# Six-axis piece-picking arm with suction tool

**Who needs it and why**
- Builders of picking cells, who bolt the arm into their own machines. It moves single goods from tote to tote, in shifts, all year.
- They want one arm with its tool, hoses and leads already fitted.

**Performance**
- Payload: 25 kg at the flange, over the whole reach
- Reach: 1,730 mm from waist axis to wrist centre
- Axis speeds from waist to flange: 210, 210, 265, 420, 420 and 885°/s
- Repeatability: ±0.1 mm
- Waist turns ±180°; with the tool on, the wrist bends at least ±90°
- Tool: picks goods of 3 kg, accelerated upward at 2 g; senses contact and checks the weight picked

**Size and mass**
- At most 280 kg with hoses and tool, for the cells' floor frames
- Forearm and wrist at most 200 mm wide without hoses, to work inside 530 x 366 mm totes

**Must fit**
- Existing pedestals: four M16 on a 335 mm square; two 12 mm dowels 167.5 mm in front of the centre, 200 mm apart
- Tools to ISO 9409-1-50-4-M6
- Our separate controller cabinet: 200 V servo supply, 24 V brakes
- Air at 0.5 MPa through an 8 mm tube

**Environment and service**
- Indoors, with dust and now and then a leaking bottle
- Joint positions survive power-off. Whatever keeps them is renewed without lifting the arm and without losing position.

**Business**
- 1,500 arms a year
- Factory cost at most €13,000 with tool, without controller
- Processes and suppliers are open

**Design reasoning**

## What 25 kg asks of six axes

The reach splits into 150 mm from waist to shoulder, 760 mm of lower arm, and a forearm whose wrist centre lies 795 mm along and 200 mm above the elbow axis: 150 + 760 + √(795² + 200²) = 1,730 mm. The flange is 100 mm further on.

The payload weighs 25 × 9.81 = 245 N. At full stretch it loads the shoulder with 245 × 1.68 = 412 N m. With the links I estimate 950 N m. A normal pick, with a light tool and 3 kg of goods, needs roughly 600 N m there.

| Axis | Motor and ratio | Motor speed, rpm | Payload torque, N m | Axis rated / peak, N m |
|---|---|---|---|---|
| Waist | 2 kW, 128:1 | 4,470 | none from weight | 900 / 2,400 |
| Shoulder | 2 kW, 140:1 | 4,900 | 412 | 1,000 / 2,500 |
| Elbow | 1 kW, 105:1 | 4,640 | 245 × 0.92 = 225 | 412 / 1,029 |
| Forearm roll | 400 W, 72:1 | 5,060 | 245 × 0.1 = 25 | 64 / 200 |
| Wrist bend | 400 W, 80:1 | 5,600 | 25 | 52 / 107 |
| Flange | 400 W, 40:1 | 5,900 | none if centred | 32 / 73 |

The large motors run to 5,000 rpm and the small ones to 6,000. The flange motor is nearest its limit: bending the wrist at full speed adds 56 rpm.

Cycloidal reducers carry the three main joints, and strain wave units the wrist. Both have little backlash, which the repeatability needs. Each main reducer's angular-contact pair also carries the arm beyond it; its tilting rating must be confirmed.

## Where the motors go

| Choice | Taken | Rejected, and why |
|---|---|---|
| Waist | Motor beside the axis, hollow reducer | Motor on the axis: it blocks the way of the twelve lines, which would then wrap round the outside over ±180° |
| Elbow | Motor at the elbow | Parallel link from the shoulder: takes motor and reducer, some 14 kg, off the elbow and saves 14 × 9.81 × 0.76 = 104 N m less its own weight, but cannot pass its dead centres, and the elbow here swings 246° |
| Wrist | Two motors across the forearm, with belts | Motors behind the elbow: slimmer, but needs long nested shafts and more gears. Belts serve the price |
| Shoulder reducer | 1,000 N m, 208 mm across | 784 N m class, 189 mm: lighter, cheaper and slimmer, but the 950 N m at full stretch is 21% over its rating |

The whole reach decides the shoulder reducer. With 784 N m the arm could pass through full stretch with 25 kg, but not work there continuously. With 1,000 N m it can if my estimate holds, and at low speed the motor keeps up: 9.5 × 140 = 1,330 N m before losses. The price is a shoulder 209 mm across and nearly 2 kg more. Only 5% is left over my estimate of 950 N m, so the rating must be checked against the weighed links.

## A stiff arm that stays light beyond the shoulder

Base and turret are iron. Their weight does not load the shoulder, and iron is cheap and stiff. The cast links beyond are aluminium.

The lower arm is a closed box, 107 x 69 mm at its waist with walls of 12 to 14 mm. Taken as a rectangle, I = (69 × 107³ − 43 × 83³)/12 = 5.0 × 10⁶ mm⁴, so the shoulder's peak of 2,500 N m gives 2,500,000 × 53.5 / (5.0 × 10⁶) = 27 MPa. Rounded corners raise this. The waist's peak of 2,400 N m bends the arm the thin way, where I is 2.4 × 10⁶ mm⁴: 2,400,000 × 34.5 / (2.4 × 10⁶) = 35 MPa. Both are low for the plain wall. But the core holes pierce a face that this second load bends, and a round hole about triples the stress, to 105 MPa. Their rims are thickened; whether that is enough in fatigue must be worked out, and if not, the rims must grow. The edge of the shoulder's seat, where stress gathers, is to be tested. A closed hollow cannot be milled from a block, so it is cast round a core that leaves through three holes a little over 30 mm wide.

Twenty-four M6 screws on a 184 mm circle join it to the shoulder reducer. At 9 kN each and friction 0.15 they hold 24 × 9,000 × 0.15 × 0.092 = 2,980 N m, against a peak of 2,500.

## A wrist that fits the tote

Each wrist motor is 106 mm long and lies across the forearm, so motor and belt fit between two covers. Over these the forearm is 2 × (62 + 0.8 + 27) = 180 mm wide. One belt drives the bend reducer. The other drives a shaft on the bend axis and a mitre pair to the flange reducer. Motors, motor plates, driven pulleys and covers are alike on both sides, which serves the price.

Eight M5 on a 30 mm circle pass 8 × 9,000 × 0.15 × 0.015 = 162 N m by friction into the wrist housing, against a peak of 107. Four dowels take the excess in a collision.

## Picking up goods

Three kilograms accelerated upward at 2 g pull 3 × 3 × 9.81 = 88 N. Four 30 mm cups at 0.9 bar of vacuum give 4 × 707 × 0.09 = 254 N. They work in two circuits, so if one leaks the other still pulls 127 N. A sprung stem yields 20 mm on contact, and a 500 N weighing cell above it senses touch and weight.

## Leads that survive the turning

Motor, encoder, valve, earth and air lines form a 36 mm bundle in a 44 mm waist tube. Below it they lie loose nearly once round the base. I estimate a metre or more of free length, so half a turn twists them by at most 180° a metre. The wrist leads make a similar loop before the roll tube. Beyond the turret one conduit takes the leads to the casing, clamped on both sides of shoulder and elbow, with the air hose tied beside it.

## Pieces and processes at 1,500 a year

| Pieces | Material | Process and what it asks |
|---|---|---|
| Base, turret | cast iron | Sand cast, milled: draft, 3 mm stock on fits |
| Lower arm, casing, drum, forearm, wrist housing | aluminium A356 | Gravity die cast round sand cores, aged to T6, machined |
| Casing, rear and forearm covers | aluminium A356 | Gravity die cast: 4 mm walls, sloping flanks |
| Lid, side cover, hood, motor plates, hose bracket | steel DC01 | Laser cut, hood bent |
| Connector, valve and hatch plates, lead and clip brackets | mild steel S235 | Laser cut, tapped where needed; clip bracket bent |
| Spur gears, pinions | 16MnCr5 | Hobbed, case hardened |
| Cable tubes, trunnion, mitre shaft, flange, stem | steel C45 | Turned; running seats ground where needed |
| Washer ring | steel C45 | Laser cut |
| Rail, harness clamps | aluminium 6063-T6 | Sawn from profile, drilled |
| Cable outlet, tool plate, stem guide, cup block | aluminium 6061-T6 | Milled or turned |
| Gaskets; boards; stem spring | NBR; FR4; spring steel | Die cut; etched; coiled |

Motors, reducers, belts, pulleys, mitre gears, bearings, seals, connectors, valves, weighing cell and cups are bought.

## Building it, and opening it again

The turret, with its reducer, is lowered onto the base and bolted from below. Shoulder, lower arm, casing, drum and forearm follow outward. The wrist slides into the fork, and its reducer and trunnion enter from the sides. Each belt goes on with its motor, whose slotted plate sets the tension. The wrist motors' leads are plugged in, the forearm's covers close over them, and the rest of the harness is drawn in; the other covers, the rail and the tool come last.

The battery board hangs on a side hatch with four M5 screws. Its two cells are changed one at a time.

For spills, a hood covers the waist tube, a gutter drains the turret, the base has two 10 mm drains and grooves under its foot, and the covers of forearm and casing, the connector plate and the battery hatch have gaskets. The conduit's clamp stands on the gasket of the casing's side cover, and silicone fills the gap of up to 0.5 mm between clamp and cover.

## Verdict against the brief

| Target | Verdict |
|---|---|
| 25 kg over the whole reach | Not shown: I estimate 950 N m at full stretch against 1,000 rated, and a load centred 0.11 m beyond the flange adds 245 × 0.11 = 27. To be worked out with the weighed links; if it passes 1,000, they must get lighter or the reducer larger |
| Reach 1,730 mm | Met |
| Axis speeds | The motors turn fast enough, but their power is not shown: at full stretch a normal pick already takes 600 × 3.67 = 2.2 kW at the shoulder. To be tested with 25 kg: lifting it at full stretch and 210°/s takes 950 × 3.67 = 3.5 kW from the shoulder's 2 kW motor, which it can give only briefly. Its torque at 4,900 rpm and its heating must be worked out first; if they fall short, it needs a larger motor |
| ±0.1 mm | To be tested |
| Waist ±180° | Met; lead life to be tested |
| Wrist bend ±90° with tool | Met: ±105°; the path of the tool's hose is to be tested |
| 3 kg at 2 g | Met on sealed surfaces: 254 N against 88; porous goods to be tested |
| Contact and weight sensing | To be tested |
| 280 kg | To be weighed: an estimate of 256 kg leaves 24 kg, under a tenth, for the stops |
| 200 mm wide | Met: 180 mm |
| Pedestal, flange, 200 V, 24 V, air | Met: 18 mm holes on a 335 mm square, 12 mm dowel holes 167.5 mm in front and 200 mm apart; four M6 on 50 mm; 200 V motors, 24 V brakes; 8 mm push-in inlet |
| Dust and spills | To be tested; a leak into the casing or the connector box could reach 200 V connections, so the casing's two covers and the connector plate have gaskets. The plugs of the waist, shoulder and elbow motors stand in the open, so they are sealed to IP67. The turret's well is open beside its motor; in the well itself the leads are unbroken, and it drains |
| Position backup, cell change | Met in layout; the battery board is drawn bare, with holes for its two cell holders; these must be added and its circuit designed, then tested |
| In shifts, all year | Open: the life of reducers, bearings and belts must be calculated for the cells' cycle |
| 1,500 a year | Processes chosen for it; foundry capacity and assembly time to be confirmed |
| €13,000 | Not costed; quotes must settle it before release. Served by belts, shared wrist parts and iron below the shoulder; the larger shoulder reducer and the stops work against it |

No arm axis has a mechanical stop at the ends of its range, so the controller alone keeps the ranges; if it fails, the arm can strike someone. Waist, shoulder and elbow must get stops that catch the arm at full speed with 25 kg: their strength has to be worked out, and the waist's must trail along, as its range is a full turn.

Other trade-offs: with the tool on, roll and flange together are held to ±380°. The centre of a 25 kg load may lie at most 52 / 245 − 0.1 = 0.11 m beyond the flange before the wrist's bend axis passes its rated torque. Some cast edges, the turret lid and the rail's ends need deburring by hand.

I will not release the arm until waist, shoulder and elbow have their stops.

design.py (build123d, millimetres) builds the pieces and their assembly, and ends with product, the parts list, where each made piece names the folder of its shop programs. Part 1 of 5:

FILE: design.py
"""Six-axis piece-picking arm of 25 kg payload and 1,730 mm reach, with its dress pack and suction tool."""
import cmath
import math
from bisect import bisect
from functools import cache
from itertools import accumulate
from typing import NamedTuple

from build123d import *


def ring(pcd, count, start=0, about=(0, 0)):
    """Places on a bolt circle: a number of them evenly spaced, or one at each of a list of angles."""
    angles = [k * 360 / count for k in range(count)] if isinstance(count, int) else count
    return [(about[0] + pcd / 2 * math.cos(math.radians(start + a)), about[1] + pcd / 2 * math.sin(math.radians(start + a))) for a in angles]


def grid(us, vs):
    return [(u, v) for u in us for v in vs]


def oblong(u0, v0, u1, v1, r=0):
    return [(u0, v0, r), (u1, v0, r), (u1, v1, r), (u0, v1, r)]


def both(size, about=0):
    return about - size, about + size


def symmetric(half):
    """An outline from its half at +v."""
    return [(u, -v, r) for u, v, r in half[::-1]] + half


# ---------------------------------------------------------------- axes and pose
SHOULDER_X, SHOULDER_Z = 150, 505  # the L axis, from the middle of the foot
LOWER_L = 760  # L axis to U axis
ELBOW_RISE = 200  # U axis to the forearm's line
FOREARM_L = 795  # U axis to the wrist centre, along the forearm
WRIST_L = 100  # wrist centre to the flange
WAIST, LEAN, ELBOW, BEND = 22, 37, 25, 28
SHOULDER, KNEE, ROLL, WRIST_AT = (SHOULDER_X, SHOULDER_Z), (0, LOWER_L), (0, ELBOW_RISE), (FOREARM_L, 0)

# ---------------------------------------------------------------- shop sizes
STOCK = 3  # on the cast links, where they are machined
DIE_STOCK = 1  # on the rims of die-cast covers
DRAFT = 1.5
PITCH = {3: 0.5, 4: 0.7, 5: 0.8, 6: 1, 8: 1.25, 10: 1.5, 12: 1.75}  # ISO metric coarse
CLEAR = {3: 3.4, 4: 4.5, 5: 5.5, 6: 6.6, 8: 9, 10: 11, 12: 13.5}  # ISO 273 medium
HEAD = {4: 7, 5: 8.5, 6: 10, 8: 13, 10: 16, 12: 18}  # ISO 4762
REAM_STOCK, REAM_OVER = 0.2, 0.8  # how much smaller and deeper a reamed hole is drilled
LARGEST_DRILL = 25  # the core of a larger thread is bored
PRESS = 0.05  # interference of the pressed tubes, ground, in bores of H7
PLAY = 0.04  # clearance of pilots, taken off the spigot
EDGE_BREAK = 0.3  # on the square edges of the links' machined faces
SLOT_STRETCH = 2  # a dowel that only clocks stands in a slot so much longer than wide
PLUG_THREAD, PLUG_SEAT, PLUG_RING = (10, 1), 16, (10.2, 14, 1)  # DIN 908 M10x1 on a DIN 7603 ring
KEYS = {10: (3, 10, 1.4), 12: (4, 10, 1.8), 14: (5, 25, 2.3), 22: (6, 36, 2.8)}  # DIN 6885 A, by the shaft: width, length, depth in the hub
HUB_SEAT, END_THREAD, END_WASHER = 12, 10, (4.3, 15, 1.2)  # pulleys and mitre gears are keyed, and an M4 end screw draws each against its shoulder
ZERO_D = 6  # at the zero of S, L and U a gauge pin drops through both links
GAUGE_D, GAUGE_DEEP = 4, 6  # at the zero of R, B and T a gauge with two pins drops into a hole on each side of the joint


# ---------------------------------------------------------------- bought drives
class Servo(NamedTuple):
    flange: float
    corners: float  # across the flange's corners
    thick: float
    pilot: float
    pcd: float
    screw: int
    body: float
    stator: float  # where stator, brake and encoder end, from the mounting face
    brake: float
    encoder: float
    shaft: float
    reach: float
    collar: float
    socket: float


BIG_SERVO = Servo(130, 165, 14, 110, 145, 8, 124, 92, 120, 164, 22, 55, 8, 24)  # 2 kW, for S and L
U_SERVO = BIG_SERVO._replace(stator=74, brake=102, encoder=146)  # 1 kW
R_SERVO = Servo(60, 80, 8, 50, 70, 5, 59, 68, 98, 120, 14, 40, 6, 12)  # 400 W
WRIST_SERVO = Servo(60, 80, 8, 50, 70, 4, 59, 60, 86, 106, 12, 25, 13, 12)  # 400 W, short, for B and T


class Cycloid(NamedTuple):
    """Sizes along the axis count from the carrier's mounting face."""
    hub: float
    core: float
    length: float
    bore: float
    case: float
    case_end: float
    flange: float
    flange_from: float
    flange_to: float
    carrier_ring: list
    carrier_screw: int
    case_ring: list
    case_screw: int
    sunk: float = 10  # how deep the heads lie in the carrier


CASE_FROM = 8  # where a reducer's case begins
S_REDUCER = Cycloid(170, 150, 72, 56, 212, 68, 250, 35, 60, ring(130, 9, 10), 12, ring(233, [22.5 * k for k in range(1, 15)], 101.25), 10)
SHOULDER_PCD = 184
L_REDUCER = Cycloid(120, 112, 74, 30, 158, 62, 208, 30, 50, ring(88, 12), 10, ring(SHOULDER_PCD, [q + a for q in range(0, 360, 90) for a in range(-25, 26, 10)]), 6, 14)
U_REDUCER = Cycloid(112, 104, 66, 30, 128, 58, 159, 18, 36, ring(80, 9), 10, ring(144, 16, 11.25), 6)
S_INPUT_D, S_INPUT_TOP, S_INPUT_RING = 100, 86, ring(84, 6)
R_FLANGE_D, R_FLANGE_T, R_BODY_D, R_BODY_BACK, R_OUTPUT_D, R_OUTPUT_AT = 147, 11, 115, 32, 97, 25  # strain wave unit, size 32
R_CASE_RING, R_OUTPUT_RING, R_INPUT_RING, R_INPUT_AT, R_HOLLOW = ring(132, 12, 15), ring(72, 12), ring(45, 6), 39, 36
W_FLANGE_D, W_FLANGE_T, W_BODY_D, W_OUTPUT_D, W_OUTPUT_AT, W_PILOT_D = 86, 8, 70, 58, 33, 40  # strain wave unit, size 20, with its mounting sizes
W_JOURNAL_D, B_NOSE = 15, 4  # the input shaft runs in the unit's nose
W_CASE_RING, B_OUTPUT_RING, B_SPIGOT, T_OUTPUT_RING = ring(78, 8, 22.5), ring(30, 8, 22.5), 20, ring(42, 8, 22.5)
W_OUTPUT_THREAD, B_DOWEL, B_DOWELS = 11, (5, 16), ring(49, 4, 45)  # the screws hold 160 N m of B's torque by friction; the dowels take what a collision adds
B_DOWEL_HOLE = 5.1  # in the wrist housing, which the spigot centres
THIN_BEARING, GEAR_BEARING, PULLEY_BEARING = (60, 78, 10), (10, 22, 6), (12, 24, 6)  # 6812, 6900 and 6901
SLIP = 0.02  # every outer ring slides into its seat, H6, so that no press force crosses the balls
THIN_SEAT, THIN_JOURNAL = THIN_BEARING[1] + SLIP, THIN_BEARING[0] + 0.01  # k5
WAVE_WASHER, WAVE_FITTED, WAVE_FREE, WAVES = (19.6, 23.6, 0.3), 1, 2.1, 3  # under the 6901's outer ring: it draws the mitre shaft onto the 6900, as the gear's thrust does
FLOAT = 0.5  # beside a thin bearing's outer ring: the reducer alone sets the joint along its axis
WAIST_SEAL, ROLL_SEAL, MITRE_SEAL = (50, 72, 8), (30, 47, 7), (12, 22, 7)  # DIN 3760
MITRE_TRACK, LIP_SQUEEZE = 11.9, 0.35  # h11, hardened: the bearing passes over the track without touching it
O_CORD, O_GROOVE = 2, (2.8, 1.5)  # squeezed by a quarter
O_SUNK = O_GROOVE[1] - O_CORD / 2
CARRIER_O_RING, ROLL_O_RING, R_CASE_O_RING, BEND_O_RING, WRIST_O_RING, TRUNNION_O_RING = 102, 53, 118, 38, 46, 37


# ---------------------------------------------------------------- bought clips and fittings
class Clip(NamedTuple):
    bore: float
    wall: float
    width: float
    reach: float  # from the middle of the loop to its screw
    foot: float
    screw: int

    @property
    def middle(self):
        return self.bore / 2 + self.wall


BUNDLE_CLIP, LEAD_CLIP, HOSE_CLIP = Clip(36, 2.8, 17.4, 27, 2, 6), Clip(16, 2.3, 14, 17, 1.6, 5), Clip(25, 1.5, 12, 20, 3, 4)
GRIP_L, GRIP_W, GRIP_H, GRIP_SUNK, GRIP_SCREWS = 22, 54, 40, 4.5, grid([0], both(21.5))  # the split clamp at each end of the harness's conduit
UNION_THREAD, UNION_SHANK, UNION_H, AIR_TUBE_D = (16, 1.5), 22, 24, 8
GLAND_THREAD, GLAND_H = (32, 1.5), 26
HOSE_THREAD, HOSE_SHANK, HOSE_FITTING_H, HOSE_STOP = (25, 1.5), 10, 30, 10  # the straight fitting at the tool hose's end
LEAD_D = {"S": 13, "L": 13, "U": 11, "R": 9, "B": 8, "T": 8, "earth": 5, "valves": 7, "hub": 7, "S encoder": 5, "L encoder": 5, "encoder": 4, "air": AIR_TUBE_D}  # over their jackets
TERMINAL_T, TERMINAL_L, TERMINAL_SLEEVE, LOCK_WASHER = 1, 21.8, 6.7, (5.3, 10, 0.6)

# ---------------------------------------------------------------- base
FOOT_W, FOOT_T, FOOT_R = 375, 25, 28
ANCHOR_D, ANCHORS = 18, grid(both(167.5), both(167.5))  # M16 on a 335 square
DOWEL_D, DOWELS = 12, grid([167.5], both(100))
BASE_R, BASE_TOP_R, BASE_H, BASE_WALL = 162, 157, 210, 12
DECK_LOW, DECK_TOP, DECK_SEAT, S_SEAT = 79, 97, 76, 100  # the deck that carries the waist reducer
BOWL_DRAIN_D, BOWL_DRAIN_Z = 10, DECK_TOP + 4.5  # from the bowl out through the wall, at the front and on the far side
LEDGE_R, LEDGE_T = 90, 14  # the floor of the cable room, on which the slack of the harness lies, and its opening
WEEP, WEEP_DEEP = oblong(LEDGE_R - 9, -7, FOOT_W / 2 + 9, 7, 6.5), 4  # grooves under the foot let water out of the cable room
BOX_X, BOX_HALF, BOX_H = -250, 110, 178  # connector box
BOX_EAVES, BOX_RIDGE = (-208, BOX_H + 3), (-150, BASE_H - 2)  # between them its roof rises to the round body
BOX_PLAN = symmetric([(BOX_X - 5.7, BOX_HALF + 2, 12), (-123, BOX_HALF + 2, 120), (-83, 137, 0)])  # it blends into the round body
ROOF_BOSS, ROOF_BOSS_TOP = (-232, -45), BOX_H + 9  # tapped for a clip of the user's cables
BOX_WINDOW = (78, 17, 145)  # half width, sill and lintel
PLATE_T, PLATE_OUTLINE = 4, [*oblong(-99, 11, 99, 167, 6), (-99, 131, 2), (-89, 131, 4), (-89, 115, 4), (-99, 115, 2)]
PLATE_SCREWS, EARTH_AT = [*grid(both(89), (21, 89, 157)), (0, 157)], (-97, 123)  # the earth terminal lies on bare iron, in the plate's notch
AIR_INLET, BASE_HUB = (0, 70), (0, 112)  # between the sockets; the hub board stands on the back of the plate
SOCKETS_AT, SOCKET_SIZE, SOCKET_HOLE, SOCKET_SCREWS = grid(both(52), [86]), (43, 113), (35, 82), grid(both(16), both(51.5))  # size 16B
HATCH_AT, HATCH_SEAT, HATCH_SCREWS = (-196, 103), BOX_HALF + 4, grid(both(39), both(45))  # it carries the battery board, in the far wall of the box
HATCH_OUTLINE, HATCH_WINDOW = oblong(-46, -66, 46, 66, 10), oblong(-32, -54, 32, 54, 6)
HATCH_PAD_XS, HATCH_PAD_ZS = (-248, -144), (35, 172)  # its cast pad, and from where to where that is milled
BATTERY_BOARD, BATTERY_HOLES, BATTERY_LEAD = (56, 100), grid(both(23), both(45)), (0, -40)
HOLDERS_AT, HOLDER_HOLES, HOLDER_HOLE_D = grid(both(12), [7]), [(-6, -23.25), (6, 23.25)], 2.64  # Keystone 2460 for AA cells
BOARD_T, STANDOFF_L, STANDOFF_STUD = 1.6, 10, 4
WAIST_TUBE = (44, 50, 52, 58, 254)  # bore, seal track, press seat, collar, top
BASE_CLIP, CLIP_BRACKET_Z = (-155, SOCKETS_AT[0][0]), 21  # on a bracket that comes out with the connector plate
CLIP_LEG_HALF, CLIP_LEG_H, CLIP_LEG_SCREWS = 24, 33, grid(both(14), [23])
CLIP_ARM = [(-222, -CLIP_LEG_HALF, 20), (-172, -62, 20), (-143, -62, 6), (-143, -14, 6), (-222, CLIP_LEG_HALF, 20)]
BUNDLE_BEND = 51  # of the middle of the harness in the base: three diameters of its thickest lead on the inside
SUMP_D, SUMP_DEEP, SUMP_HOLE, GREASE_OUT_Z = 84, 3, (0, -36), 88  # old grease leaves under the waist reducer, through the deck
S_ZERO = ring(302, [52])[0]

# ---------------------------------------------------------------- turret
S_MODULE, S_PINION_Z, S_GEAR_Z = 1.5, 28, 100
S_MOTOR_TURN = 2 * 360 / S_GEAR_Z  # two teeth behind the turret's left side
S_MOTOR_AT, S_MOTOR_SEAT = ring(S_MODULE * (S_PINION_Z + S_GEAR_Z), [90 + S_MOTOR_TURN])[0], 245
S_GEAR_LOW, S_GEAR_W, S_BEARING_AT = 183, 21, 214
S_BEARING_TOP = S_BEARING_AT + THIN_BEARING[2] + FLOAT
SKIRT_R, SKIRT_LOW = 132, S_SEAT + S_REDUCER.flange_to
DISC_R, DISC_TOP = 158, 250
TUB_LOW, TUB_TOP, TUB_SIDE, TUB_TUCK = 213, 301, -160, 22
TUB_PLAN = [(-152, TUB_SIDE - STOCK, 12), (-262, 0, 205), (-146, 178, 12), (80, 178, 20), (88, 0, 100), (80, -100, 20), (55, TUB_SIDE - STOCK, 6)]
WELL_PLAN = [(-142, -137, 3), (-228, 0, 190), (-131, 153, 3), (-100, 153, 4), (-96, 167, 6), (70, 167, 12), (75, 0, 20), (68, -45, 12), (-78, -58, 10), (-82, -137, 8)]
WELL_FLOOR, WELL_LID_X, SCOOP_TOP = S_MOTOR_SEAT + STOCK, -74, 415
GUTTER, WELL_DRAIN, DRAIN_D = oblong(-182, -11, -24, 11, 9), (-172, 0), 8  # from the waist seal and the motor's seat, out through the tail
LIFTING_PADS, LIFTING_TOP = [(-126, -148.5), (-117, 165.5)], 313  # M10 for eye bolts; with the M12 on the shoulder they hang the turret, or the whole arm
HUMP = [(-60, 280, 4), (-60, 300, 4), (-22, 304, 30), (6, 339, 24), (48, 312, 50), (58, 255, 4)]  # the rise over the harness
CHANNEL, CHANNEL_BACK = oblong(-122, 249, 10, 287, 10), -108  # way of the harness behind the side cover
HARNESS_MOUTH, HARNESS_MOUTH_BACK = [(-14, 249, 10), (92, 262, 10), (92, 322, 10), (-14, 286, 10)], -118
TURRET_GRIP, TURRET_GRIP_TILT = (32, 278), 25  # behind the side cover
STOP_LUG, STOP_LUG_SIDE = [(84, 228, 5), (152, 228, 6), (152, 252, 6), (84, 264, 5)], -138
STEP, STEP_SIDE = oblong(44, 219, 79, 247, 4), -152  # between the side cover and the lug
RIM_BOSS, RIM_BOSS_YS = oblong(-50, TUB_TOP - 10, -24, 314, 4), (0, -80)  # on the rim in front of the lid
BRACKET = [(232, 0, 144, -100, 100, 3, 0), (280, -6, 176, -104, 102, 3, 0), (330, 4, 206, -88, 84, 3, 0), (365, 40, 222, -70, 60, 3.2, 0),
           (405, 66, 233, -57, 44, 3.6, 0), (450, 68, 236, -50, 36, 4, 0), (505, 68, 232, -46, 30, 4, 0)]  # z, x from and to, y from and to
BRACKET_ROOM = [(256, 20, 142, -84, 84, 3, 0), (285, 20, 160, -84, 84, 3, 0), (330, 30, 188, -68, 64, 3, 0), (365, 56, 205, -52, 43, 3, 0), (415, 88, 216, -38, 26, 3, 0)]
L_BOSS_R, L_SEAT, L_MOTOR_SEAT = 89, -58, 40
LID_T, LID_SCREWS = 3, [(-88, -154), (-172, -112), (-203, -45), (-203, 45), (-165, 125), (-88, 172.5)]
LID_OUTLINE = [(WELL_LID_X - 1, TUB_SIDE, 4), (-103, TUB_SIDE, 4), (-103, -135, 4), (-169, -135, 6), (-260, 0, 205), (-161.5, 151, 6), (-102, 151, 4), (-102, 178, 4), (WELL_LID_X - 1, 178, 11),
               (WELL_LID_X - 1, 146, 6), (-92, 96, 90), (WELL_LID_X - 1, 46, 6)]  # its front edge gives way to the motor
LID_BLANKS = [(-88, -90), (-88, -34), (-126, 22), (-110, 44)]  # threads for the user's brackets, closed by screws
SIDE_T, SIDE_SCREWS = 3, [(-130, 276), (-50, 295), (10, 316), (-66, 229), (36, 229)]
SIDE_OUTLINE = [(-142, 301, 4), (-140, 266, 8), (-76, 217, 20), (-42, 217, 4), (-30, 206, 8), (-18, 217, 4), (55, 217, 5), (56, 262, 40), (46, 309, 46), (6, 335, 22), (-21, 301, 32)]
SIDE_PLUG = (-118, 232)  # grease goes in here, over the waist reducer
GREASE_TURN, GREASE_RISE, GREASE_L, GREASE_D = 30, 27, 68, 8  # the slanted drilling from the gear room that meets the plug's
L_VENT, EYE_AT, L_VENT_SEAT = (SHOULDER_X, -16), (SHOULDER_X, 16), SHOULDER_Z + L_BOSS_R - 5
ZERO_LUG, ZERO_LUG_SIDE = oblong(222, 511, 265.5, 531, 9), -46  # behind the lower arm's ear
AIR_OUTLET, AIR_OUTLET_SEAT = (140, 292), -101  # where the supply hose leaves the turret
OUTLET_AF, OUTLET_L, OUTLET_BORE, OUTLET_AT = 46, 70, 30, (-102, 105)  # capped hexagon outlet for the user's cables
OUTLET_SCREWS = grid([OUTLET_AT[0]], both(20, OUTLET_AT[1]))
LEAD_LUG, LEAD_SCREWS, LEAD_EYE, LEAD_EYE_D = oblong(62, 422, 90, 472, 8), [(74, 434), (74, 460)], (38, 466), 24
LEAD_OUTLINE = [(64, 425, 5), (83, 425, 5), (83, 470, 5), (54, 486, 10), (18, 486, 16), (18, 446, 16), (64, 446, 6)]
TURRET_CLIP_X, TURRET_CLIP_SEAT = -62, 257
HOOD_T, HOOD_TOP, HOOD_HALF, HOOD_BACK, HOOD_FRONT = 1.5, TUB_TOP - 0.5, 28, -44, 31  # its skirts reach below the mouth of the waist tube
HOOD_TAIL, HOOD_TOE, HOOD_SCREWS = (-80, 23), (-16, -44), grid((-37, -23), [-38])  # the corners of its tail, under the lid, and of its foot
HOOD_SLOT_HALF, HOOD_SLOT_TOP = 7, 286  # for the air tube
HUB_BOARD, HUB_HOLES = (50, 32), [(-21, -12), (21, 12)]
HUB_INLET, HUB_OUTLETS = (-3, -11), grid((-17, -8, 1, 10), [7])

# ---------------------------------------------------------------- lower arm
ARM_PARTING = -116
ARM = [(0, -90, 88, -130, -107, 6, ARM_PARTING), (55, -98, 82, -139, -96, 5, ARM_PARTING), (105, -100, 60, -146, -80, 4.5, ARM_PARTING),
       (160, -101, 33, -147, -74, 4, ARM_PARTING), (210, -101, 15, -143, -72, 4, ARM_PARTING), (270, -102, 6, -141, -72, 4, ARM_PARTING),
       (400, -103, 4, -141, -72, 4, ARM_PARTING), (500, -102, 5, -142, -73, 4, ARM_PARTING), (560, -97, 11, -143, -74, 4, ARM_PARTING),
       (620, -86, 28, -145, -76, 4, ARM_PARTING), (690, -73, 55, -144, -79, 4, ARM_PARTING), (760, -61, 61, -135, -86, 4, ARM_PARTING)]
ARM_ROOM = [(96, -86, 30, -119, -98, 4, -108), (108, -86, 32, -118, -95, 3.5, -107), (140, -85, 22, -121, -91, 3, -105), (180, -87, 9, -122, -87, 4, -105),
            (230, -89, -1, -129, -86, 4, -105), (280, -90, -6, -129, -86, 4, -105), (400, -91, -8, -129, -86, 4, -105), (500, -90, -7, -130, -86, 4, -105),
            (545, -86, -4, -128, -87, 4, -105), (596, -78, 8, -113, -88, 4, -100), (640, -68, 20, -111, -89, 3.5, -100),
            (690, -58, 40, -111, -92, 3.5, -101)]  # a closed box, which dips under both pockets
ARM_ROOT_R = 117.5  # within this the shoulder is solid
CORE_HOLES, CORE_HOLE_D, CORE_RIM = [(-48, 285), (-49, 425), (-44, 565)], 28, (56, -68)  # on the inner side; the rim's diameter and face
SHOULDER_R, SHOULDER_FACE, CAP_R, CAP_TOP, ARM_SCREW_SEAT = 104.5, -133, 67, -148, -128
ARM_SEAT = L_SEAT - L_REDUCER.flange_to
KNEE_R, KNEE_FACE, U_SEAT = 65, -140, -84
ARM_POCKETS = [([(-74, 72, 14), (48, 72, 14), (10, 158, 22), (-76, 158, 22)], -134), ([(-64, 606, 22), (2, 606, 22), (36, 702, 20), (-50, 702, 20)], -123)]  # outline and floor
POCKET_DRAFT, POCKET_R = 8, 5
L_PLUG, U_PLUG, BOND_AT = (-38, -28), (0, LOWER_L + 25), (-24, 108)
ZERO_EAR, ELBOW_ZERO = (106.5, 16), ring(170, [212])[0]
SHOULDER_TAPS, BACK_LUGS, BACK_LUG_HALF = ring(SHOULDER_PCD, (145, 215, 325)), [(-104, 78), (-84, 660)], 9  # tapped for the user's brackets
CLAMP_X, CLAMP_ZS, CLAMP_L, CLAMP_SEAT = -49, (301, 407), 104, -146
CLAMP_HALF, CLAMP_H, CLAMP_EAR, CLAMP_BITE = 48, 42, 16, 16
CLAMP_SCREWS, CLAMP_TAPS = grid(both(39), both(29)), grid(both(17), both(22))
HARNESS_D, SUPPLY_D, HARNESS_GRIP = 33, 16, 1
HARNESS_AT, SUPPLY_OFF = (CLAMP_X - 6, CLAMP_SEAT - (HARNESS_D - HARNESS_GRIP) / 2), (23.5, 7.5, 0)  # in the clamps; the supply hose lies beside the harness
HARNESS_WAY = [(18, -167, 0), (-18, -166, 105), (*HARNESS_AT, 215), (*HARNESS_AT, 495), (-52, -164, 620)]
TIES, TIE_W, TIE_T = [(0, 0.3), (0, 0.65), (3, 0.45)], 4.8, 1.3  # round harness and hose: on which run of the way, and how far along it

# ---------------------------------------------------------------- casing
U_BOSS_R, CASING_SEAT, U_MOTOR_SEAT = 85, U_SEAT + U_REDUCER.flange_to, 42
ELBOW_ROOM_FROM = -24  # the reducer's pilot is bored through into this cored room
NECK_ANGLE = 45
NECK = [(0, -80, 74, -34, 38, 4, 0), (70, -96, 54, -40, 45, 3.6, 0), (140, -104, 40, -52, 54, 3.2, 0), (210, -111, 45, -60, 62, 3, 0),
        (260, -114, 30, -57, 58, 2.7, 0), (298, -106, 20, -40, 40, 2.4, 0)]  # along the neck, across it, far and near side
HEAD_ROWS = [(90, 152, 299, -74, 74, 4.5, 0), (130, 132, 302, -77, 77, 4.2, 0), (200, 120, 302, -79, 79, 3.8, 0), (245, 119, 298, -80, 80, 3, 0),
             (275, 119, 288, -80, 80, 2.3, 0), (304, 120, 280, -80, 80, 2, 0)]
CASING_WALL, CASING_BACK, CASING_FRONT, CASING_SIDE, RAIL_SEAT = 8, 100, 295, -82, 305
BULKHEAD, R_MOTOR_SEAT = 221, 206  # the wall between motor room and gear room
R_MODULE, R_PINION_Z, R_GEAR_Z, R_GEAR_FROM, R_GEAR_W = 1.25, 36, 52, 241, 11
R_MOTOR_AT = (0, ELBOW_RISE + R_MODULE * (R_PINION_Z + R_GEAR_Z) / 2)
SIDE_PAD = [(104, 293, 26), (104, 158, 26), (158, 104, 26), (282, 128, 55), (282, 282, 48)]
SIDE_WINDOW = [(126, 270, 12), (126, 172, 12), (160, 140, 12), (196, 140, 12), (196, 270, 12)]
SIDE_COVER_H, SIDE_COVER_SCREWS = 46, [(119, 279), (114, 178), (182, 119), (258, 146), (259, 268)]
SIDE_COVER_FACET = (30, 95)  # where its lower flank begins and would meet the rim, across the neck
BACK_AT, BACK_WINDOW, BACK_COVER, BACK_COVER_H = (0, 233), oblong(-42, 180, 42, 289, 12), oblong(-62, -63, 62, 63, 32), 32
BACK_COVER_SCREWS, BACK_SOCKET = grid(both(52), both(28)), (0, 22)
GLAND_AT, GLAND_SEAT, GLAND_LEADS = (128, 108), 60, [(LEAD_D["U"], -2, 2), (LEAD_D["encoder"], 5, -5)]  # each lead's diameter, and its place off the middle
R_PLUGS, U_VENT, U_VENT_SEAT = [(230, 150), (240, 256)], (-36, 0), 72
CASING_EARS, CASING_ZERO_DEEP = [*ring(2 * U_BOSS_R, [100]), ELBOW_ZERO], 14
ELBOW_PAD, ELBOW_PAD_YS = oblong(-89, -52, -60, 40, 4), (-44, 36)  # the flat on the back of the boss
ELBOW_LUG, ELBOW_LUG_ANGLE, ELBOW_LUG_YS = oblong(76, -11, 99, 11, 4), 137, (-44, 10)
NECK_BOSS, NECK_PAD, NECK_SIDE, NECK_TAPS = (100, 28), oblong(121, 27, 155, 45, 8.5), -56, grid(both(8, 138), [36])  # tapped for the user's brackets
CASING_GRIP, CASING_CLIP, CASING_HUB = ring(388, [NECK_ANGLE])[0], (206, 232), (250, 216)
COVER_WALL, COVER_EAR = 4, 3.5
ROLL_TUBE, GLAND_DEEP = (23, 30, 32, 40, 204), 11  # bore, seal track, press seat, collar, rear end; the thread at its collar
WRIST_LEADS = [(LEAD_D["B"], 0, -4), (LEAD_D["T"], 0, 4), (LEAD_D["encoder"], -5.5, 0), (LEAD_D["encoder"], 5.5, 0)]  # power and encoder of B and T, as they lie in the clip
GLAND_SPREAD = 1.2  # the gland's insert holds them so much further apart

# ---------------------------------------------------------------- drum, forearm and wrist
DRUM_FROM, DRUM_TO, DRUM_R, DRUM_END_R, DRUM_SKIRT_D = 297, 428, 80, 76, 150
DRUM_SEAT, DRUM_WEB = CASING_FRONT + R_OUTPUT_AT, 332
FOREARM_PILOT, FOREARM_PLAY, FOREARM_FLANGE_T, FOREARM_PCD = 106, 0.1, 12, 138
FOREARM_RING = ring(FOREARM_PCD, [q + a for q in (90, 270) for a in range(-21, 22, 14)])  # over and under the forearm, where a straight driver passes it
FOREARM_DOWEL, FOREARM_DOWELS = (6, 16), ring(FOREARM_PCD, (0, 170))  # in a blind hole and a blind slot, they clock the forearm to the drum, one way only
FOREARM_DOWEL_END = DRUM_TO + FOREARM_DOWEL[1] / 2 + 0.3
FOREARM = [(434, -53, 53, -53, 53, 2, 0), (462, -52, 52, -57, 57, 2.4, 0), (500, -53.5, 53.5, -68, 68, 7, 0), (550, -54, 54, -68, 68, 9, 0),
           (660, -54, 54, -68, 68, 9, 0), (730, -52.5, 52.5, -68, 68, 9, 0), (795, -48, 48, -67, 67, 9, 0)]
FOREARM_ROOM = [(430, -44, 44, -44, 44, 2, 0), (465, -44, 44, -45, 45, 2.3, 0), (510, -46, 46, -47, 47, 4, 0), (560, -47, 47, -47, 47, 6, 0), (676, -47, 47, -47, 47, 6, 0)]
FOREARM_SIDE, FORK_R, FORK_GAP, FORK_ROOT, MOTOR_FLOOR = 62, 51, 46, 683, 54
MOTOR_WINDOW, MOTOR_RECESS = oblong(499, -32, 674, 32, 6), oblong(-38, -45, 38, 45, 6)  # the recess lies about each motor
PRONG_POCKET = oblong(660, -27, 742, 27, 8)
ARM_COVER, ARM_COVER_LAND = symmetric([(843.5, 48.5, 48), (700, 50, 400), (478, 49.5, 30)]), 2.5
ARM_COVER_H, ARM_COVER_SCREWS = 27, [(489, 0), *grid([589], both(40)), *grid([690], both(37)), *grid([750], both(35))]
GASKET_T, GASKET_FITTED = 1, 0.8
GASKET_WINDOW = symmetric([(839, 44, 43.5), (772, 44, 20), (759, 28, 4), (682, 28, 5), (680, 45.5, 3), (599, 45.5, 3), (597, 32, 5), (581, 32, 5), (579, 45.5, 3), (497, 45.5, 10)])
BELT_PITCH, BELT_W, BELT_AT, PULLEY_W, PULLEY_BORE = 5, 9, 73.5, 13, 12  # HTD 5M
PULLEY_TEETH = (25, 20)  # on the motor, and driven
B_BELT, T_BELT = (*PULLEY_TEETH, 125), (*PULLEY_TEETH, 85)  # with the belt's teeth
MOTOR_PLATE, MOTOR_PLATE_T, MOTOR_PLATE_SCREWS, BELT_TRAVEL = (66, 88), 3, grid(both(17), both(38)), 4
PLATE_WASHER = (4.3, 9, 0.8)  # ISO 7089: it bridges the slot under each head
PULL_HOLE_D, PULL_HOLES = 5, grid([0], both(38))  # a hook draws the plate back with 100 N while its screws are tightened
HUB_R, HUB_HALF, BARREL_R, BARREL_END = 45, 44, 43, 53
WRIST_BORE, WRIST_WEB, WRIST_PLUG_SEAT = 40, 23.5, 41
WASHER_RING_T, WASHER_RING_D = 1.5, WRIST_BORE - 0.5  # one steel washer under all the heads on the web
TRUNNION_RING, JACKING_HOLES, TRUNNION_BEARING, TRUNNION_COLLAR = ring(49, 6), ring(49, 2, 90), 49, 2
MITRE_MODULE, MITRE_Z, MITRE_BACK, MITRE_FACE, MITRE_HUB, MITRE_BORE = 1.25, 24, 24, 7, 22, 10
MITRE_SHIM, MITRE_BACKLASH = (MITRE_BORE, 16, 0.5), 0.12  # DIN 988: each is picked to set its gear's back 24 from the apex
R_ZEROS, B_ZEROS, T_ZEROS = (288, 326), (-54, -34), (45, 92)  # where the gauge's two holes lie along each axis
FLANGE_D, FLANGE_RECESS, FLANGE_RING, FLANGE_DOWEL, FLANGE_DOWEL_D = 63, 31.5, ring(50, 4, 45), (25, 0), 6  # ISO 9409-1-50-4-M6

# ---------------------------------------------------------------- dress pack and tool
RAIL_FROM, RAIL_TO, RAIL_W, RAIL_H, RAIL_WALL = -60, 610, 40, 20, 4
RAIL_SCREWS = grid((147, 210), both(9))
HOSE_D, HOSE_Y, CLIP_XS = HOSE_CLIP.bore, -7, (180, 330, 470, 560)
VALVE_PLATE, VALVE_PLATE_SCREWS = oblong(-62, 238, 38, 372, 14), grid((-51, 29), [RAIL_SEAT + RAIL_H / 2])
VALVE_AT, VALVE_STATIONS, VALVE_PITCH, VALVE_SCREWS = (-11, 308), 7, 12, grid([0], both(49))
TOOL_OFFSET, TOOL_PLATE_T, TOOL_HALF = 62, 12, 33
TOOL_PLATE = symmetric([(92, TOOL_HALF, 28), (-35, TOOL_HALF, 32)])
HOSE_AT, HOSE_BRACKET_T, HOSE_BRACKET_SCREWS = (0, 31), 3, grid((4, 32), [TOOL_PLATE_T / 2])  # on the plate's edge; nothing of the tool stands back from the flange
HOSE_BRACKET_OUTLINE = [(-20, 0, 4), (40, 0, 4), (40, 14, 4), (16, 51, 19), (-20, 51, 19)]
CELL_D, CELL_L, CELL_RING = 52, 32, ring(42, 4, 45)  # weighing cell
GUIDE_D, GUIDE_FLANGE_T, GUIDE_END = 32, 8, 145
STEM_D, STEM_FROM, STEM_TO, STEM_PIN, STEM_TRAVEL, PIN_D = 12, 90, 256, 126, 20, 4
CUP_BLOCK_W, CUP_BLOCK_FROM, CUP_BLOCK_H, CUP_PITCH = 60, 246, 40, 34
CUP_THREAD, GALLERY_AT = (9.73, 0.907), 20  # G1/8; the cross holes of the two circuits
SPRING_D, SPRING_WIRE, SPRING_COILS, SPRING_FREE = 11, 1, 12, 58
BACKLASH, ROOT_R = 0.06, 1  # of a pair of spur gears, which are honed after hardening; where a hub meets its wheel


# ================================================================ modelling aids
def spot(way, level, u=0, v=0):
    """The point at a level along the axis of way ("+X", "-Y", "Z"); u and v are its other two coordinates, in the order x, y, z."""
    point = [u, v]
    point.insert("XYZ".index(way[-1]), level)
    return Vector(*point)


def sense(way):
    return -1 if way[0] == "-" else 1


def seat(way, level, u=0, v=0, turn=0):
    """The place of a part that stands on a face which looks along way."""
    return Plane(spot(way, level, u, v), x_dir=spot(way, 0, 1, 0), z_dir=spot(way, sense(way))).location * Rot(0, 0, turn)


def moved(places, by):
    return [(p[0] + by[0], p[1] + by[1], *p[2:]) for p in places]


def swung(places, angle, about):
    """Places turned by an angle, then moved to about."""
    points = [complex(*about) + complex(*p[:2]) * cmath.rect(1, math.radians(angle)) for p in places]
    return [(point.real, point.imag, *p[2:]) for point, p in zip(points, places)]


def corners(outline, inset=0):
    """Start, end, centre and signed radius of each corner of an outline [(u, v, radius), ...], set in by inset."""
    points = [complex(*p[:2]) for p in outline]
    hand = math.copysign(1, sum((a.conjugate() * b).imag for a, b in zip(points, points[1:] + points[:1])))
    found = []
    for before, point, after, given in zip(points[-1:] + points, points, points[1:] + points[:1], outline):
        come, go = (point - before) / abs(point - before), (after - point) / abs(after - point)
        turn = cmath.phase(go / come)
        point += 1j * hand * (come + go) / abs(come + go) * inset / math.cos(turn / 2)
        radius = max(given[2] - inset * math.copysign(1, turn * hand), 0.5) if len(given) > 2 and given[2] else 0
        reach, radius = radius * math.tan(abs(turn) / 2), math.copysign(radius, turn)
        found.append((point - come * reach, point + go * reach, point - come * reach + 1j * come * radius, radius))
    return found


def contour(way, level, outline, inset=0):
    """The outline as a wire of lines and arcs, square to way."""
    edges, turns = [], corners(outline, inset)
    for (start, end, centre, radius), (following, *_) in zip(turns, turns[1:] + turns[:1]):
        if radius:
            middle = centre + abs(radius) * (start + end - 2 * centre) / abs(start + end - 2 * centre)
            edges.append(Edge.make_three_point_arc(*(spot(way, level, p.real, p.imag) for p in (start, middle, end))))
        if abs(following - end) > 1e-6:
            edges.append(Edge.make_line(*(spot(way, level, p.real, p.imag) for p in (end, following))))
    return Wire(edges)


def prism(way, outline, start, end, inset=0):
    return Solid.extrude(Face(contour(way, start, outline, inset)), spot(way, end - start))


def drafted(way, outline, parting, *ends, draft=DRAFT, inset=0):
    """A prism that narrows from the parting toward each end."""
    slope = math.tan(math.radians(draft))
    return Solid.make_loft([contour(way, level, outline, inset + abs(level - parting) * slope) for level in sorted((parting, *ends))], ruled=True)


def turned(way, profile, at=(0, 0)):
    """A profile [(radius, level, corner radius), ...] revolved about the axis of way through at."""
    plane = Plane(spot(way, 0, *at), x_dir=spot(way, 0, 1, 0), z_dir=spot(way, 0, 1, 0).cross(spot(way, 1)))
    return Solid.revolve(Face(plane * contour("Z", 0, profile)), 360, Axis(plane.origin, spot(way, 1)))


def boss(way, at, d, parting, end, edge=3):
    """A round boss with draft, from the parting to its face."""
    return turned(way, [(0, parting), (d / 2 + abs(end - parting) * math.tan(math.radians(2 * DRAFT)), parting), (d / 2, end, edge), (0, end)], at)


def rod(way, d, start, end, at=(0, 0)):
    return Solid.make_cylinder(d / 2, abs(end - start), Plane(spot(way, min(start, end), *at), x_dir=spot(way, 0, 1, 0), z_dir=spot(way, 1)))


def section(x, y0, y1, z0, z1, n, mid, slope):
    """The outline across X at x: y0 to y1 wide at height mid, z0 to z1 high. n: 2 an ellipse, 6 nearly square. Both halves lean in from mid by slope."""
    y, half, edges = (y0 + y1) / 2, (y1 - y0) / 2, []
    for high in (z1 - mid, z0 - mid):
        lean = min(slope * abs(high), 0.6 * half)
        turns = [k * math.pi / 400 for k in range(401)]
        rise = [abs(math.sin(t)) ** (2 / n) if 0 < k < 400 else 0 for k, t in enumerate(turns)]
        fine = [complex(y + (half - lean * r) * math.copysign(abs(math.cos(t)) ** (2 / n), math.cos(t)), mid + high * r) for t, r in zip(turns, rise)]
        run = [0, *accumulate(abs(b - a) for a, b in zip(fine, fine[1:]))]
        spots = [(bisect(run, s := run[-1] * k / 16) - 1, s) for k in range(1, 16)]
        points = [fine[0], *(fine[i] + (fine[i + 1] - fine[i]) * ((s - run[i]) / (run[i + 1] - run[i])) for i, s in spots), fine[-1]]
        ways = [Vector(0, -lean, way * high).normalized() * (run[-1] / 16) for way in (1, -1)]
        edges.append(Edge.make_spline([Vector(x, p.real, p.imag) for p in points], ways, parameters=list(range(17)), scale=False))
    return Wire(edges)


def even(rows, count=20):
    """Rows at even steps, on curves that pass through the given ones and never overshoot them."""
    steps = [math.hypot(b[0] - a[0], max(abs(v - u) for u, v in zip(a[1:5], b[1:5]))) for a, b in zip(rows, rows[1:])]
    rates = [[(v - u) / h for u, v in zip(a, b)] for a, b, h in zip(rows, rows[1:], steps)]
    slopes = [rates[0], *([2 * p * q / (p + q) if p * q > 0 else 0 for p, q in zip(a, b)] for a, b in zip(rates, rates[1:])), rates[-1]]
    out = []
    for i in range(count):
        s, k = i * sum(steps) / (count - 1), 0
        while k < len(steps) - 1 and s > steps[k]:
            s, k = s - steps[k], k + 1
        t, h = s / steps[k], steps[k]
        out.append([(1 + 2 * t) * (1 - t) ** 2 * a + t * (1 - t) ** 2 * h * p + t * t * (3 - 2 * t) * b + t * t * (t - 1) * h * q
                    for a, b, p, q in zip(rows[k], rows[k + 1], slopes[k], slopes[k + 1])])
    return out


def lofted(at, rows, wall=0, span=None):
    """A smooth, drafted solid along the x of at, through rows (x, y0, y1, z0, z1, n, parting). With wall: the room inside it, over span."""
    if wall:
        fine = even(rows, 200)
        rows = [min(fine, key=lambda r: abs(r[0] - span[0] - k * (span[1] - span[0]) / 11)) for k in range(12)]
        rows = [(r[0], r[1] + wall, r[2] - wall, r[3] + wall, r[4] - wall, *r[5:]) for r in rows]
    return Solid.make_loft([at * section(*row, math.tan(math.radians(2))) for row in even(rows)])


UPRIGHT = Plane((0, 0, 0), x_dir=(0, 0, 1), z_dir=(0, 1, 0))  # rows along z, parted across y
LEVEL = Plane.XZ  # rows along x, parted across y
SLANTED = Plane((0, 0, 0), x_dir=(math.cos(math.radians(NECK_ANGLE)), 0, math.sin(math.radians(NECK_ANGLE))), z_dir=(0, -1, 0))


class Cut(NamedTuple):
    """A machined feature. The tool comes from way, meets metal at top and ends at floor.
    kind: face, pocket, bore (a fit), spigot, back (the far side of a flange), sink (flat-bottomed), keyseat, slot (a fit across its width), drill, ream,
    pin (drilled and reamed to one depth, in a jig) or tap."""
    name: str
    kind: str
    way: str
    top: float
    floor: float
    size: object  # a diameter, an outline, or a thread's diameter and pitch
    at: list = [(0, 0)]
    other: float = 0  # the diameter that is open already; of a spigot or back face, that of its shoulder
    lead: float = 0  # lead-in chamfer

    @property
    def thread(self):
        return self.size if isinstance(self.size, tuple) else (self.size, PITCH[self.size])


HOLES = ("drill", "ream", "pin", "tap")


def removed(cut):
    """The solids that a feature takes away."""
    down, top = -sense(cut.way), cut.top + 0.5 * sense(cut.way) * (cut.kind in ("bore", "spigot", *HOLES))
    if isinstance(cut.size, list):
        return [prism(cut.way, moved(cut.size, at), top, cut.floor) for at in cut.at]
    point = math.tan(math.radians(20))
    if cut.kind in ("tap", "ream"):
        r, less, over = (cut.thread[0] / 2, cut.thread[1], 2 * cut.thread[1]) if cut.kind == "tap" else (cut.size / 2, REAM_STOCK, REAM_OVER)
        core, deep = r - less / 2, cut.floor + down * over
        profile = [(0, top), (r, top), (r, cut.floor), (core, cut.floor), (core, deep), (0, deep + down * core * point * (2 * core <= LARGEST_DRILL))]
    elif cut.kind in ("spigot", "back"):
        r = cut.size / 2
        mouth = [(r - cut.lead - 0.5, top), (r, cut.top + down * cut.lead)] if cut.lead else [(r, top)]
        profile = [*mouth, (r, cut.floor), (cut.other / 2, cut.floor), (cut.other / 2, top)]
    else:
        r = cut.size / 2
        mouth = [(r + cut.lead, top), (r + cut.lead, cut.top), (r, cut.top + down * cut.lead)] if cut.lead else [(r, top)]
        profile = [(0, top), *mouth, (r, cut.floor), (0, cut.floor + down * r * point * (cut.kind in HOLES))]
    return [turned(cut.way, profile, at) for at in cut.at]


def machine(cuts):
    """Takes the features off the part that is being built: faces and bores side by side, then the holes."""
    sides = {}
    for cut in sorted(cuts, key=lambda cut: cut.kind in HOLES):
        sides.setdefault(cut.kind in HOLES or cut.way, []).extend(removed(cut))
    for tools in sides.values():
        add(tools, mode=Mode.SUBTRACT, clean=False)


def plug_hole(way, top, face, floor, *places):
    """Seat and thread for a DIN 908 screw plug."""
    return [Cut("plug seat", "sink", way, top, face, PLUG_SEAT, list(places)), Cut("plug thread", "tap", way, face, floor, PLUG_THREAD, list(places))]


def gauge_hole(way, top, at):
    return Cut("zeroing hole", "pin", way, top, top - sense(way) * GAUGE_DEEP, GAUGE_D, [at])


def keyseat(d, middle):
    """For a DIN 6885 A key, in the +x side of a shaft along z."""
    width, length, _ = KEYS[d]
    return Cut("keyseat", "keyseat", "+X", d / 2, d / 2 - 0.6 * width, oblong(-width / 2, middle - length / 2, width / 2, middle + length / 2, width / 2))


def dowel_slot(way, top, floor, d, at, toward):
    """As wide as its dowel, and pointing at the hole or spigot that locates the piece."""
    half, turn = (d + SLOT_STRETCH) / 2, math.degrees(cmath.phase(complex(*toward) - complex(*at)))
    return Cut("dowel slot", "slot", way, top, floor, swung(oblong(-half, -d / 2, half, d / 2, d / 2), turn, at))


def keyway(d, start, end):
    """In the +x side of a hub along z."""
    width, _, deep = KEYS[d]
    return prism("Z", oblong(0, -width / 2, d / 2 + deep, width / 2), start, end)


def motor_seat(servo, way, level, at, cored=0, turn=0):
    """Pilot and screw holes for a servo motor on a face at level."""
    down = -sense(way)
    return [Cut("motor pilot", "bore", way, level, level + down * 5, servo.pilot, [at], cored, 0.8),
            Cut("motor screws", "tap", way, level, level + down * 18, servo.screw, ring(servo.pcd, 4, 45 + turn, at))]


# ================================================================ base
GREASE_OUT_Y = 1 - BASE_R
CONNECTOR_SEAT = BOX_X + GASKET_FITTED  # the connector plate's gasket lies on it

BASE_CUTS = [
    *(Cut("bowl drains", "drill", way, BASE_R, BASE_TOP_R - BASE_WALL - 13, BOWL_DRAIN_D, [(0, BOWL_DRAIN_Z)]) for way in ("+X", "+Y")),
    Cut("foot", "face", "-Z", -STOCK, 0, oblong(BOX_X - 10, -FOOT_W / 2 - 2, FOOT_W / 2 + 2, FOOT_W / 2 + 2)),
    Cut("seat of the waist screws", "pocket", "-Z", DECK_SEAT - STOCK - 0.5, DECK_SEAT, 172),
    Cut("anchor holes", "drill", "-Z", 0, FOOT_T + 1, ANCHOR_D, ANCHORS),
    Cut("dowel holes", "ream", "-Z", 0, FOOT_T + 2, DOWEL_D, DOWELS),
    Cut("waist screws", "drill", "-Z", DECK_SEAT, S_SEAT + 2 * STOCK + 1, CLEAR[12], S_REDUCER.carrier_ring),
    *(Cut("weep groove", "pocket", "-Z", 0, WEEP_DEEP, swung(WEEP, angle, (0, 0))) for angle in (0, 90)),
    Cut("reducer pad", "pocket", "+Z", S_SEAT + 2 * STOCK + 0.5, S_SEAT + STOCK, 200),
    Cut("reducer pilot", "bore", "+Z", S_SEAT + STOCK, S_SEAT, S_REDUCER.hub, lead=0.8),
    Cut("grease sump", "pocket", "+Z", S_SEAT, S_SEAT - SUMP_DEEP, SUMP_D),
    Cut("seat of the waist tube", "bore", "+Z", S_SEAT - SUMP_DEEP, DECK_SEAT - 1, WAIST_TUBE[2]),
    Cut("way from the sump", "drill", "+Z", S_SEAT - SUMP_DEEP, GREASE_OUT_Z - 5, 10, [SUMP_HOLE]),
    Cut("zeroing hole", "ream", "+Z", BASE_H, BASE_H - 12, ZERO_D, [S_ZERO]),
    Cut("grease outlet", "drill", "-Y", GREASE_OUT_Y, SUMP_HOLE[1] - 1, 9, [(0, GREASE_OUT_Z)]),
    Cut("plug thread", "tap", "-Y", GREASE_OUT_Y, GREASE_OUT_Y + 12, PLUG_THREAD, [(0, GREASE_OUT_Z)]),
    Cut("anchor seats", "sink", "+Z", FOOT_T + 1, FOOT_T - 2, 32, ANCHORS),
    Cut("connector face", "face", "-X", BOX_X - 2 * STOCK, CONNECTOR_SEAT, oblong(-BOX_HALF - 2, -2, BOX_HALF + 2, BOX_H + 6)),
    Cut("plate screws and earth", "tap", "-X", CONNECTOR_SEAT, BOX_X + 15, 5, [*PLATE_SCREWS, EARTH_AT]),
    Cut("user's hole", "tap", "+Z", ROOF_BOSS_TOP, ROOF_BOSS_TOP - 10, 6, [ROOF_BOSS]),
    Cut("seat of the hatch", "face", "+Y", HATCH_SEAT + 3 * STOCK, HATCH_SEAT, oblong(HATCH_PAD_XS[0], HATCH_PAD_ZS[0], HATCH_PAD_XS[1], HATCH_PAD_ZS[1] + 2)),
    Cut("hatch screws", "tap", "+Y", HATCH_SEAT, HATCH_SEAT - 10, 5, moved(HATCH_SCREWS, HATCH_AT)),
]
BOX_MOUTH = oblong(BOX_X - 40, -BOX_WINDOW[0] - 2, BOX_X + 25, BOX_WINDOW[0] + 2, 8)


@cache
def base_outside():
    with BuildPart() as outside:
        add(drafted("Z", BOX_PLAN, -STOCK, BASE_H, draft=1.15))  # connector box
        roof = [(BOX_X - 20, -10), (BOX_X - 20, BOX_H - 2), (*BOX_EAVES, 30), BOX_RIDGE, (0, BOX_RIDGE[1]), (0, -10)]
        add(prism("Y", roof, *both(BASE_R)), mode=Mode.INTERSECT)
        add(boss("Z", ROOF_BOSS, 16, BOX_H - 6, ROOF_BOSS_TOP, 2))
        add(drafted("Z", oblong(HATCH_PAD_XS[0], BOX_HALF - 20, HATCH_PAD_XS[1], HATCH_SEAT + STOCK + 4, 6), -STOCK, HATCH_PAD_ZS[1], draft=1.15))
        add(drafted("Z", oblong(-FOOT_W / 2, -FOOT_W / 2, FOOT_W / 2, FOOT_W / 2, FOOT_R), -STOCK, FOOT_T))
        add(turned("Z", [(0, 0), (BASE_R + 12, 0), (BASE_R + 11, FOOT_T - 1), (BASE_R, FOOT_T + 12, 14), (BASE_TOP_R, BASE_H, 3), (0, BASE_H)]))
        bowl = BASE_TOP_R - BASE_WALL
        add(turned("Z", [(0, BASE_H + 1), (bowl, BASE_H + 1), (bowl - 4, DECK_TOP, 8), (98, DECK_TOP, 3), (95, S_SEAT + 2 * STOCK), (0, S_SEAT + 2 * STOCK)]),
            mode=Mode.SUBTRACT)  # the bowl in which the reducer turns
    return outside.part


@cache
def base_room():
    """The cable room under the deck and in the connector box, where it rises with the roof."""
    wall = BASE_R - BASE_WALL - 4
    eaves, ridge = moved([BOX_EAVES, BOX_RIDGE], (0, -BASE_WALL - 2))
    box = [(BOX_X + BASE_WALL, LEDGE_T, 6), (BOX_X + BASE_WALL, BOX_H - BASE_WALL, 6), (*eaves, 30), (*ridge, 20), (-100, ridge[1]), (-100, LEDGE_T)]
    with BuildPart() as room:
        add(prism("Y", box, *both(BOX_HALF - BASE_WALL)))
        add(rod("Z", 2 * BASE_R - 4, DECK_LOW - 6, BASE_H), mode=Mode.SUBTRACT)
        add(turned("Z", [(0, -STOCK), (LEDGE_R, -STOCK), (LEDGE_R, LEDGE_T, 5), (wall, LEDGE_T), (wall - 2, DECK_LOW, 8), (85, DECK_LOW, 3), (82, DECK_SEAT - STOCK),
                         (0, DECK_SEAT - STOCK)]))
        add([drafted("Z", BOX_MOUTH, *BOX_WINDOW[1:]), prism("Y", moved(HATCH_WINDOW, HATCH_AT), BOX_HALF - 20, HATCH_SEAT + 12)])
    return room.part


def make_base():
    with BuildPart() as base:
        add(base_outside())
        add(base_room(), mode=Mode.SUBTRACT)
        machine(BASE_CUTS)
    return base.part


# ================================================================ turret
TURRET_CLIP_SCREW, L_ZERO = (TURRET_CLIP_X, -BUNDLE_CLIP.reach), moved([ZERO_EAR], SHOULDER)[0]
GREASE_KNEE = Vector(SIDE_PLUG[0], SIDE_PLUG[0] * math.tan(math.radians(GREASE_TURN)), SIDE_PLUG[1])
GREASE_WAY = Pos(GREASE_KNEE) * Rot(0, 0, GREASE_TURN) * Rot(0, 90 + GREASE_RISE, 0)  # its z points back into the gear room
GREASE_WAY_CUT = Cut("grease way", "drill", "+Z", GREASE_L, 0, GREASE_D - 2)
TURRET_CUTS = [
    Cut("reducer face", "pocket", "-Z", SKIRT_LOW - 2 * STOCK - 0.5, SKIRT_LOW, 2 * SKIRT_R + 6, other=200),
    Cut("reducer pilot", "bore", "-Z", SKIRT_LOW, SKIRT_LOW + 9, S_REDUCER.case, other=168, lead=0.8),
    Cut("bearing seat", "bore", "-Z", S_BEARING_AT - 4, S_BEARING_TOP, THIN_SEAT, other=56, lead=0.8),
    Cut("relief over the inner ring", "pocket", "-Z", S_BEARING_TOP, S_BEARING_TOP + 1.5, 73, other=56),
    Cut("reducer screws", "tap", "-Z", SKIRT_LOW, SKIRT_LOW + 23, 10, S_REDUCER.case_ring),
    Cut("seat of the lid", "pocket", "+Z", TUB_TOP + 2 * STOCK, TUB_TOP, [(-90, -136, 10.5), (-185, -136, 11), (-232, -60, 60), (-232, 60, 60), (-178, 152, 11), (-90, 152, 10.5)]),
    Cut("front of the lid's seat", "pocket", "+Z", TUB_TOP + 2 * STOCK, TUB_TOP, oblong(-104, -176, WELL_LID_X, 192, 10.5)),
    Cut("eye bolt seats", "pocket", "+Z", LIFTING_TOP + STOCK + 0.5, LIFTING_TOP, 42, LIFTING_PADS),
    Cut("tail eye bolts", "tap", "+Z", LIFTING_TOP, LIFTING_TOP - 19, 10, LIFTING_PADS),
    Cut("gutter", "pocket", "+Z", WELL_FLOOR + 0.5, S_MOTOR_SEAT - 1, GUTTER),
    Cut("drain", "drill", "+Z", S_MOTOR_SEAT - 1, TUB_LOW - 1, DRAIN_D, [WELL_DRAIN]),
    Cut("seat of the cable clip", "pocket", "+Z", TURRET_CLIP_SEAT + STOCK + 0.5, TURRET_CLIP_SEAT, 30, [TURRET_CLIP_SCREW]),
    Cut("clip screw", "tap", "+Z", TURRET_CLIP_SEAT, TURRET_CLIP_SEAT - 13, BUNDLE_CLIP.screw, [TURRET_CLIP_SCREW]),
    Cut("motor seat", "pocket", "+Z", WELL_FLOOR + 0.5, S_MOTOR_SEAT, oblong(-67, -67, 67, 67, 26), [S_MOTOR_AT]),
    *motor_seat(BIG_SERVO, "+Z", S_MOTOR_SEAT, S_MOTOR_AT),
    Cut("pinion room", "pocket", "+Z", S_MOTOR_SEAT - 5, S_GEAR_LOW - 7, 53, [S_MOTOR_AT]),
    Cut("seal seat", "bore", "+Z", WELL_FLOOR, S_MOTOR_SEAT - WAIST_SEAL[2] - 1, WAIST_SEAL[1], other=56, lead=0.8),
    *plug_hole("+Z", SHOULDER_Z + L_BOSS_R + 0.5, L_VENT_SEAT, L_VENT_SEAT - 11, L_VENT),
    Cut("shoulder vent", "drill", "+Z", L_VENT_SEAT - 11, SHOULDER_Z + 45, 6, [L_VENT]),
    Cut("eye bolt seat", "sink", "+Z", SHOULDER_Z + L_BOSS_R + 0.5, L_VENT_SEAT, 32, [EYE_AT]),
    Cut("shoulder eye bolt", "tap", "+Z", L_VENT_SEAT, L_VENT_SEAT - 22, 12, [EYE_AT]),
    Cut("zeroing hole of the waist", "pin", "+Z", DISC_TOP, TUB_LOW - 1, ZERO_D, [S_ZERO]),
    Cut("lid screws", "tap", "+Z", TUB_TOP, TUB_TOP - 8.5, 5, LID_SCREWS),
    Cut("hood screws", "tap", "+Z", WELL_FLOOR, WELL_FLOOR - 10, 5, HOOD_SCREWS),
    Cut("seat of the side cover", "face", "-Y", TUB_SIDE - STOCK, TUB_SIDE, oblong(-160, TUB_LOW - 2, 66, 342)),
    Cut("mouth of the harness", "pocket", "-Y", TUB_SIDE - 0.5, HARNESS_MOUTH_BACK, HARNESS_MOUTH),
    Cut("seat of the conduit clamp", "pocket", "-Y", TUB_SIDE - 0.5, HARNESS_MOUTH_BACK, swung(oblong(-21, -GRIP_W / 2 - 2, 21, GRIP_W / 2 + 2, 10), TURRET_GRIP_TILT, TURRET_GRIP)),
    Cut("conduit clamp screws", "tap", "-Y", HARNESS_MOUTH_BACK, HARNESS_MOUTH_BACK + 11, 4, swung(GRIP_SCREWS, TURRET_GRIP_TILT, TURRET_GRIP)),
    Cut("seat of the air union", "pocket", "-Y", AIR_OUTLET_SEAT - STOCK - 0.5, AIR_OUTLET_SEAT, 34, [AIR_OUTLET]),
    Cut("air union", "tap", "-Y", AIR_OUTLET_SEAT, AIR_OUTLET_SEAT + UNION_SHANK + 3, UNION_THREAD, [AIR_OUTLET]),
    Cut("way of the air tube", "drill", "-Y", AIR_OUTLET_SEAT + UNION_SHANK + 3, -50, UNION_THREAD[0] - UNION_THREAD[1], [AIR_OUTLET]),
    Cut("zeroing hole of the shoulder", "ream", "-Y", ZERO_LUG_SIDE, ZERO_LUG_SIDE + 14, ZERO_D, [L_ZERO]),
    Cut("reducer pad", "pocket", "-Y", L_SEAT - 2 * STOCK - 0.5, L_SEAT - STOCK, 154, [SHOULDER], 56),
    Cut("reducer pilot", "bore", "-Y", L_SEAT - STOCK, L_SEAT, L_REDUCER.hub, [SHOULDER], 56, 0.8),
    Cut("carrier screws", "tap", "-Y", L_SEAT, L_SEAT + 23, 10, moved(L_REDUCER.carrier_ring, SHOULDER)),
    Cut("side cover screws", "tap", "-Y", TUB_SIDE, TUB_SIDE + 8.2, 5, SIDE_SCREWS),
    Cut("plug thread", "tap", "-Y", TUB_SIDE, TUB_SIDE + 11, PLUG_THREAD, [SIDE_PLUG]),
    Cut("grease inlet", "drill", "-Y", TUB_SIDE + 11, GREASE_KNEE.Y + 3, GREASE_D, [SIDE_PLUG]),
    Cut("motor pad", "pocket", "+Y", L_MOTOR_SEAT + 12, L_MOTOR_SEAT, 2 * L_BOSS_R + 2, [SHOULDER], 96),
    Cut("seat of the lead bracket", "pocket", "+Y", L_MOTOR_SEAT + 8, L_MOTOR_SEAT, oblong(52, 414, 98, 480, 10.5)),
    *motor_seat(BIG_SERVO, "+Y", L_MOTOR_SEAT, SHOULDER, 96),
    Cut("lead bracket screws", "tap", "+Y", L_MOTOR_SEAT, L_MOTOR_SEAT - 10, 5, LEAD_SCREWS),
]


def roofed(u0, v0, u1, v1):
    """Gives faces that lie along the pull of a casting parted at y = 0 their draft."""
    return drafted("Y", oblong(u0, v0, u1, v1), 0, -200, 200, draft=1.15)
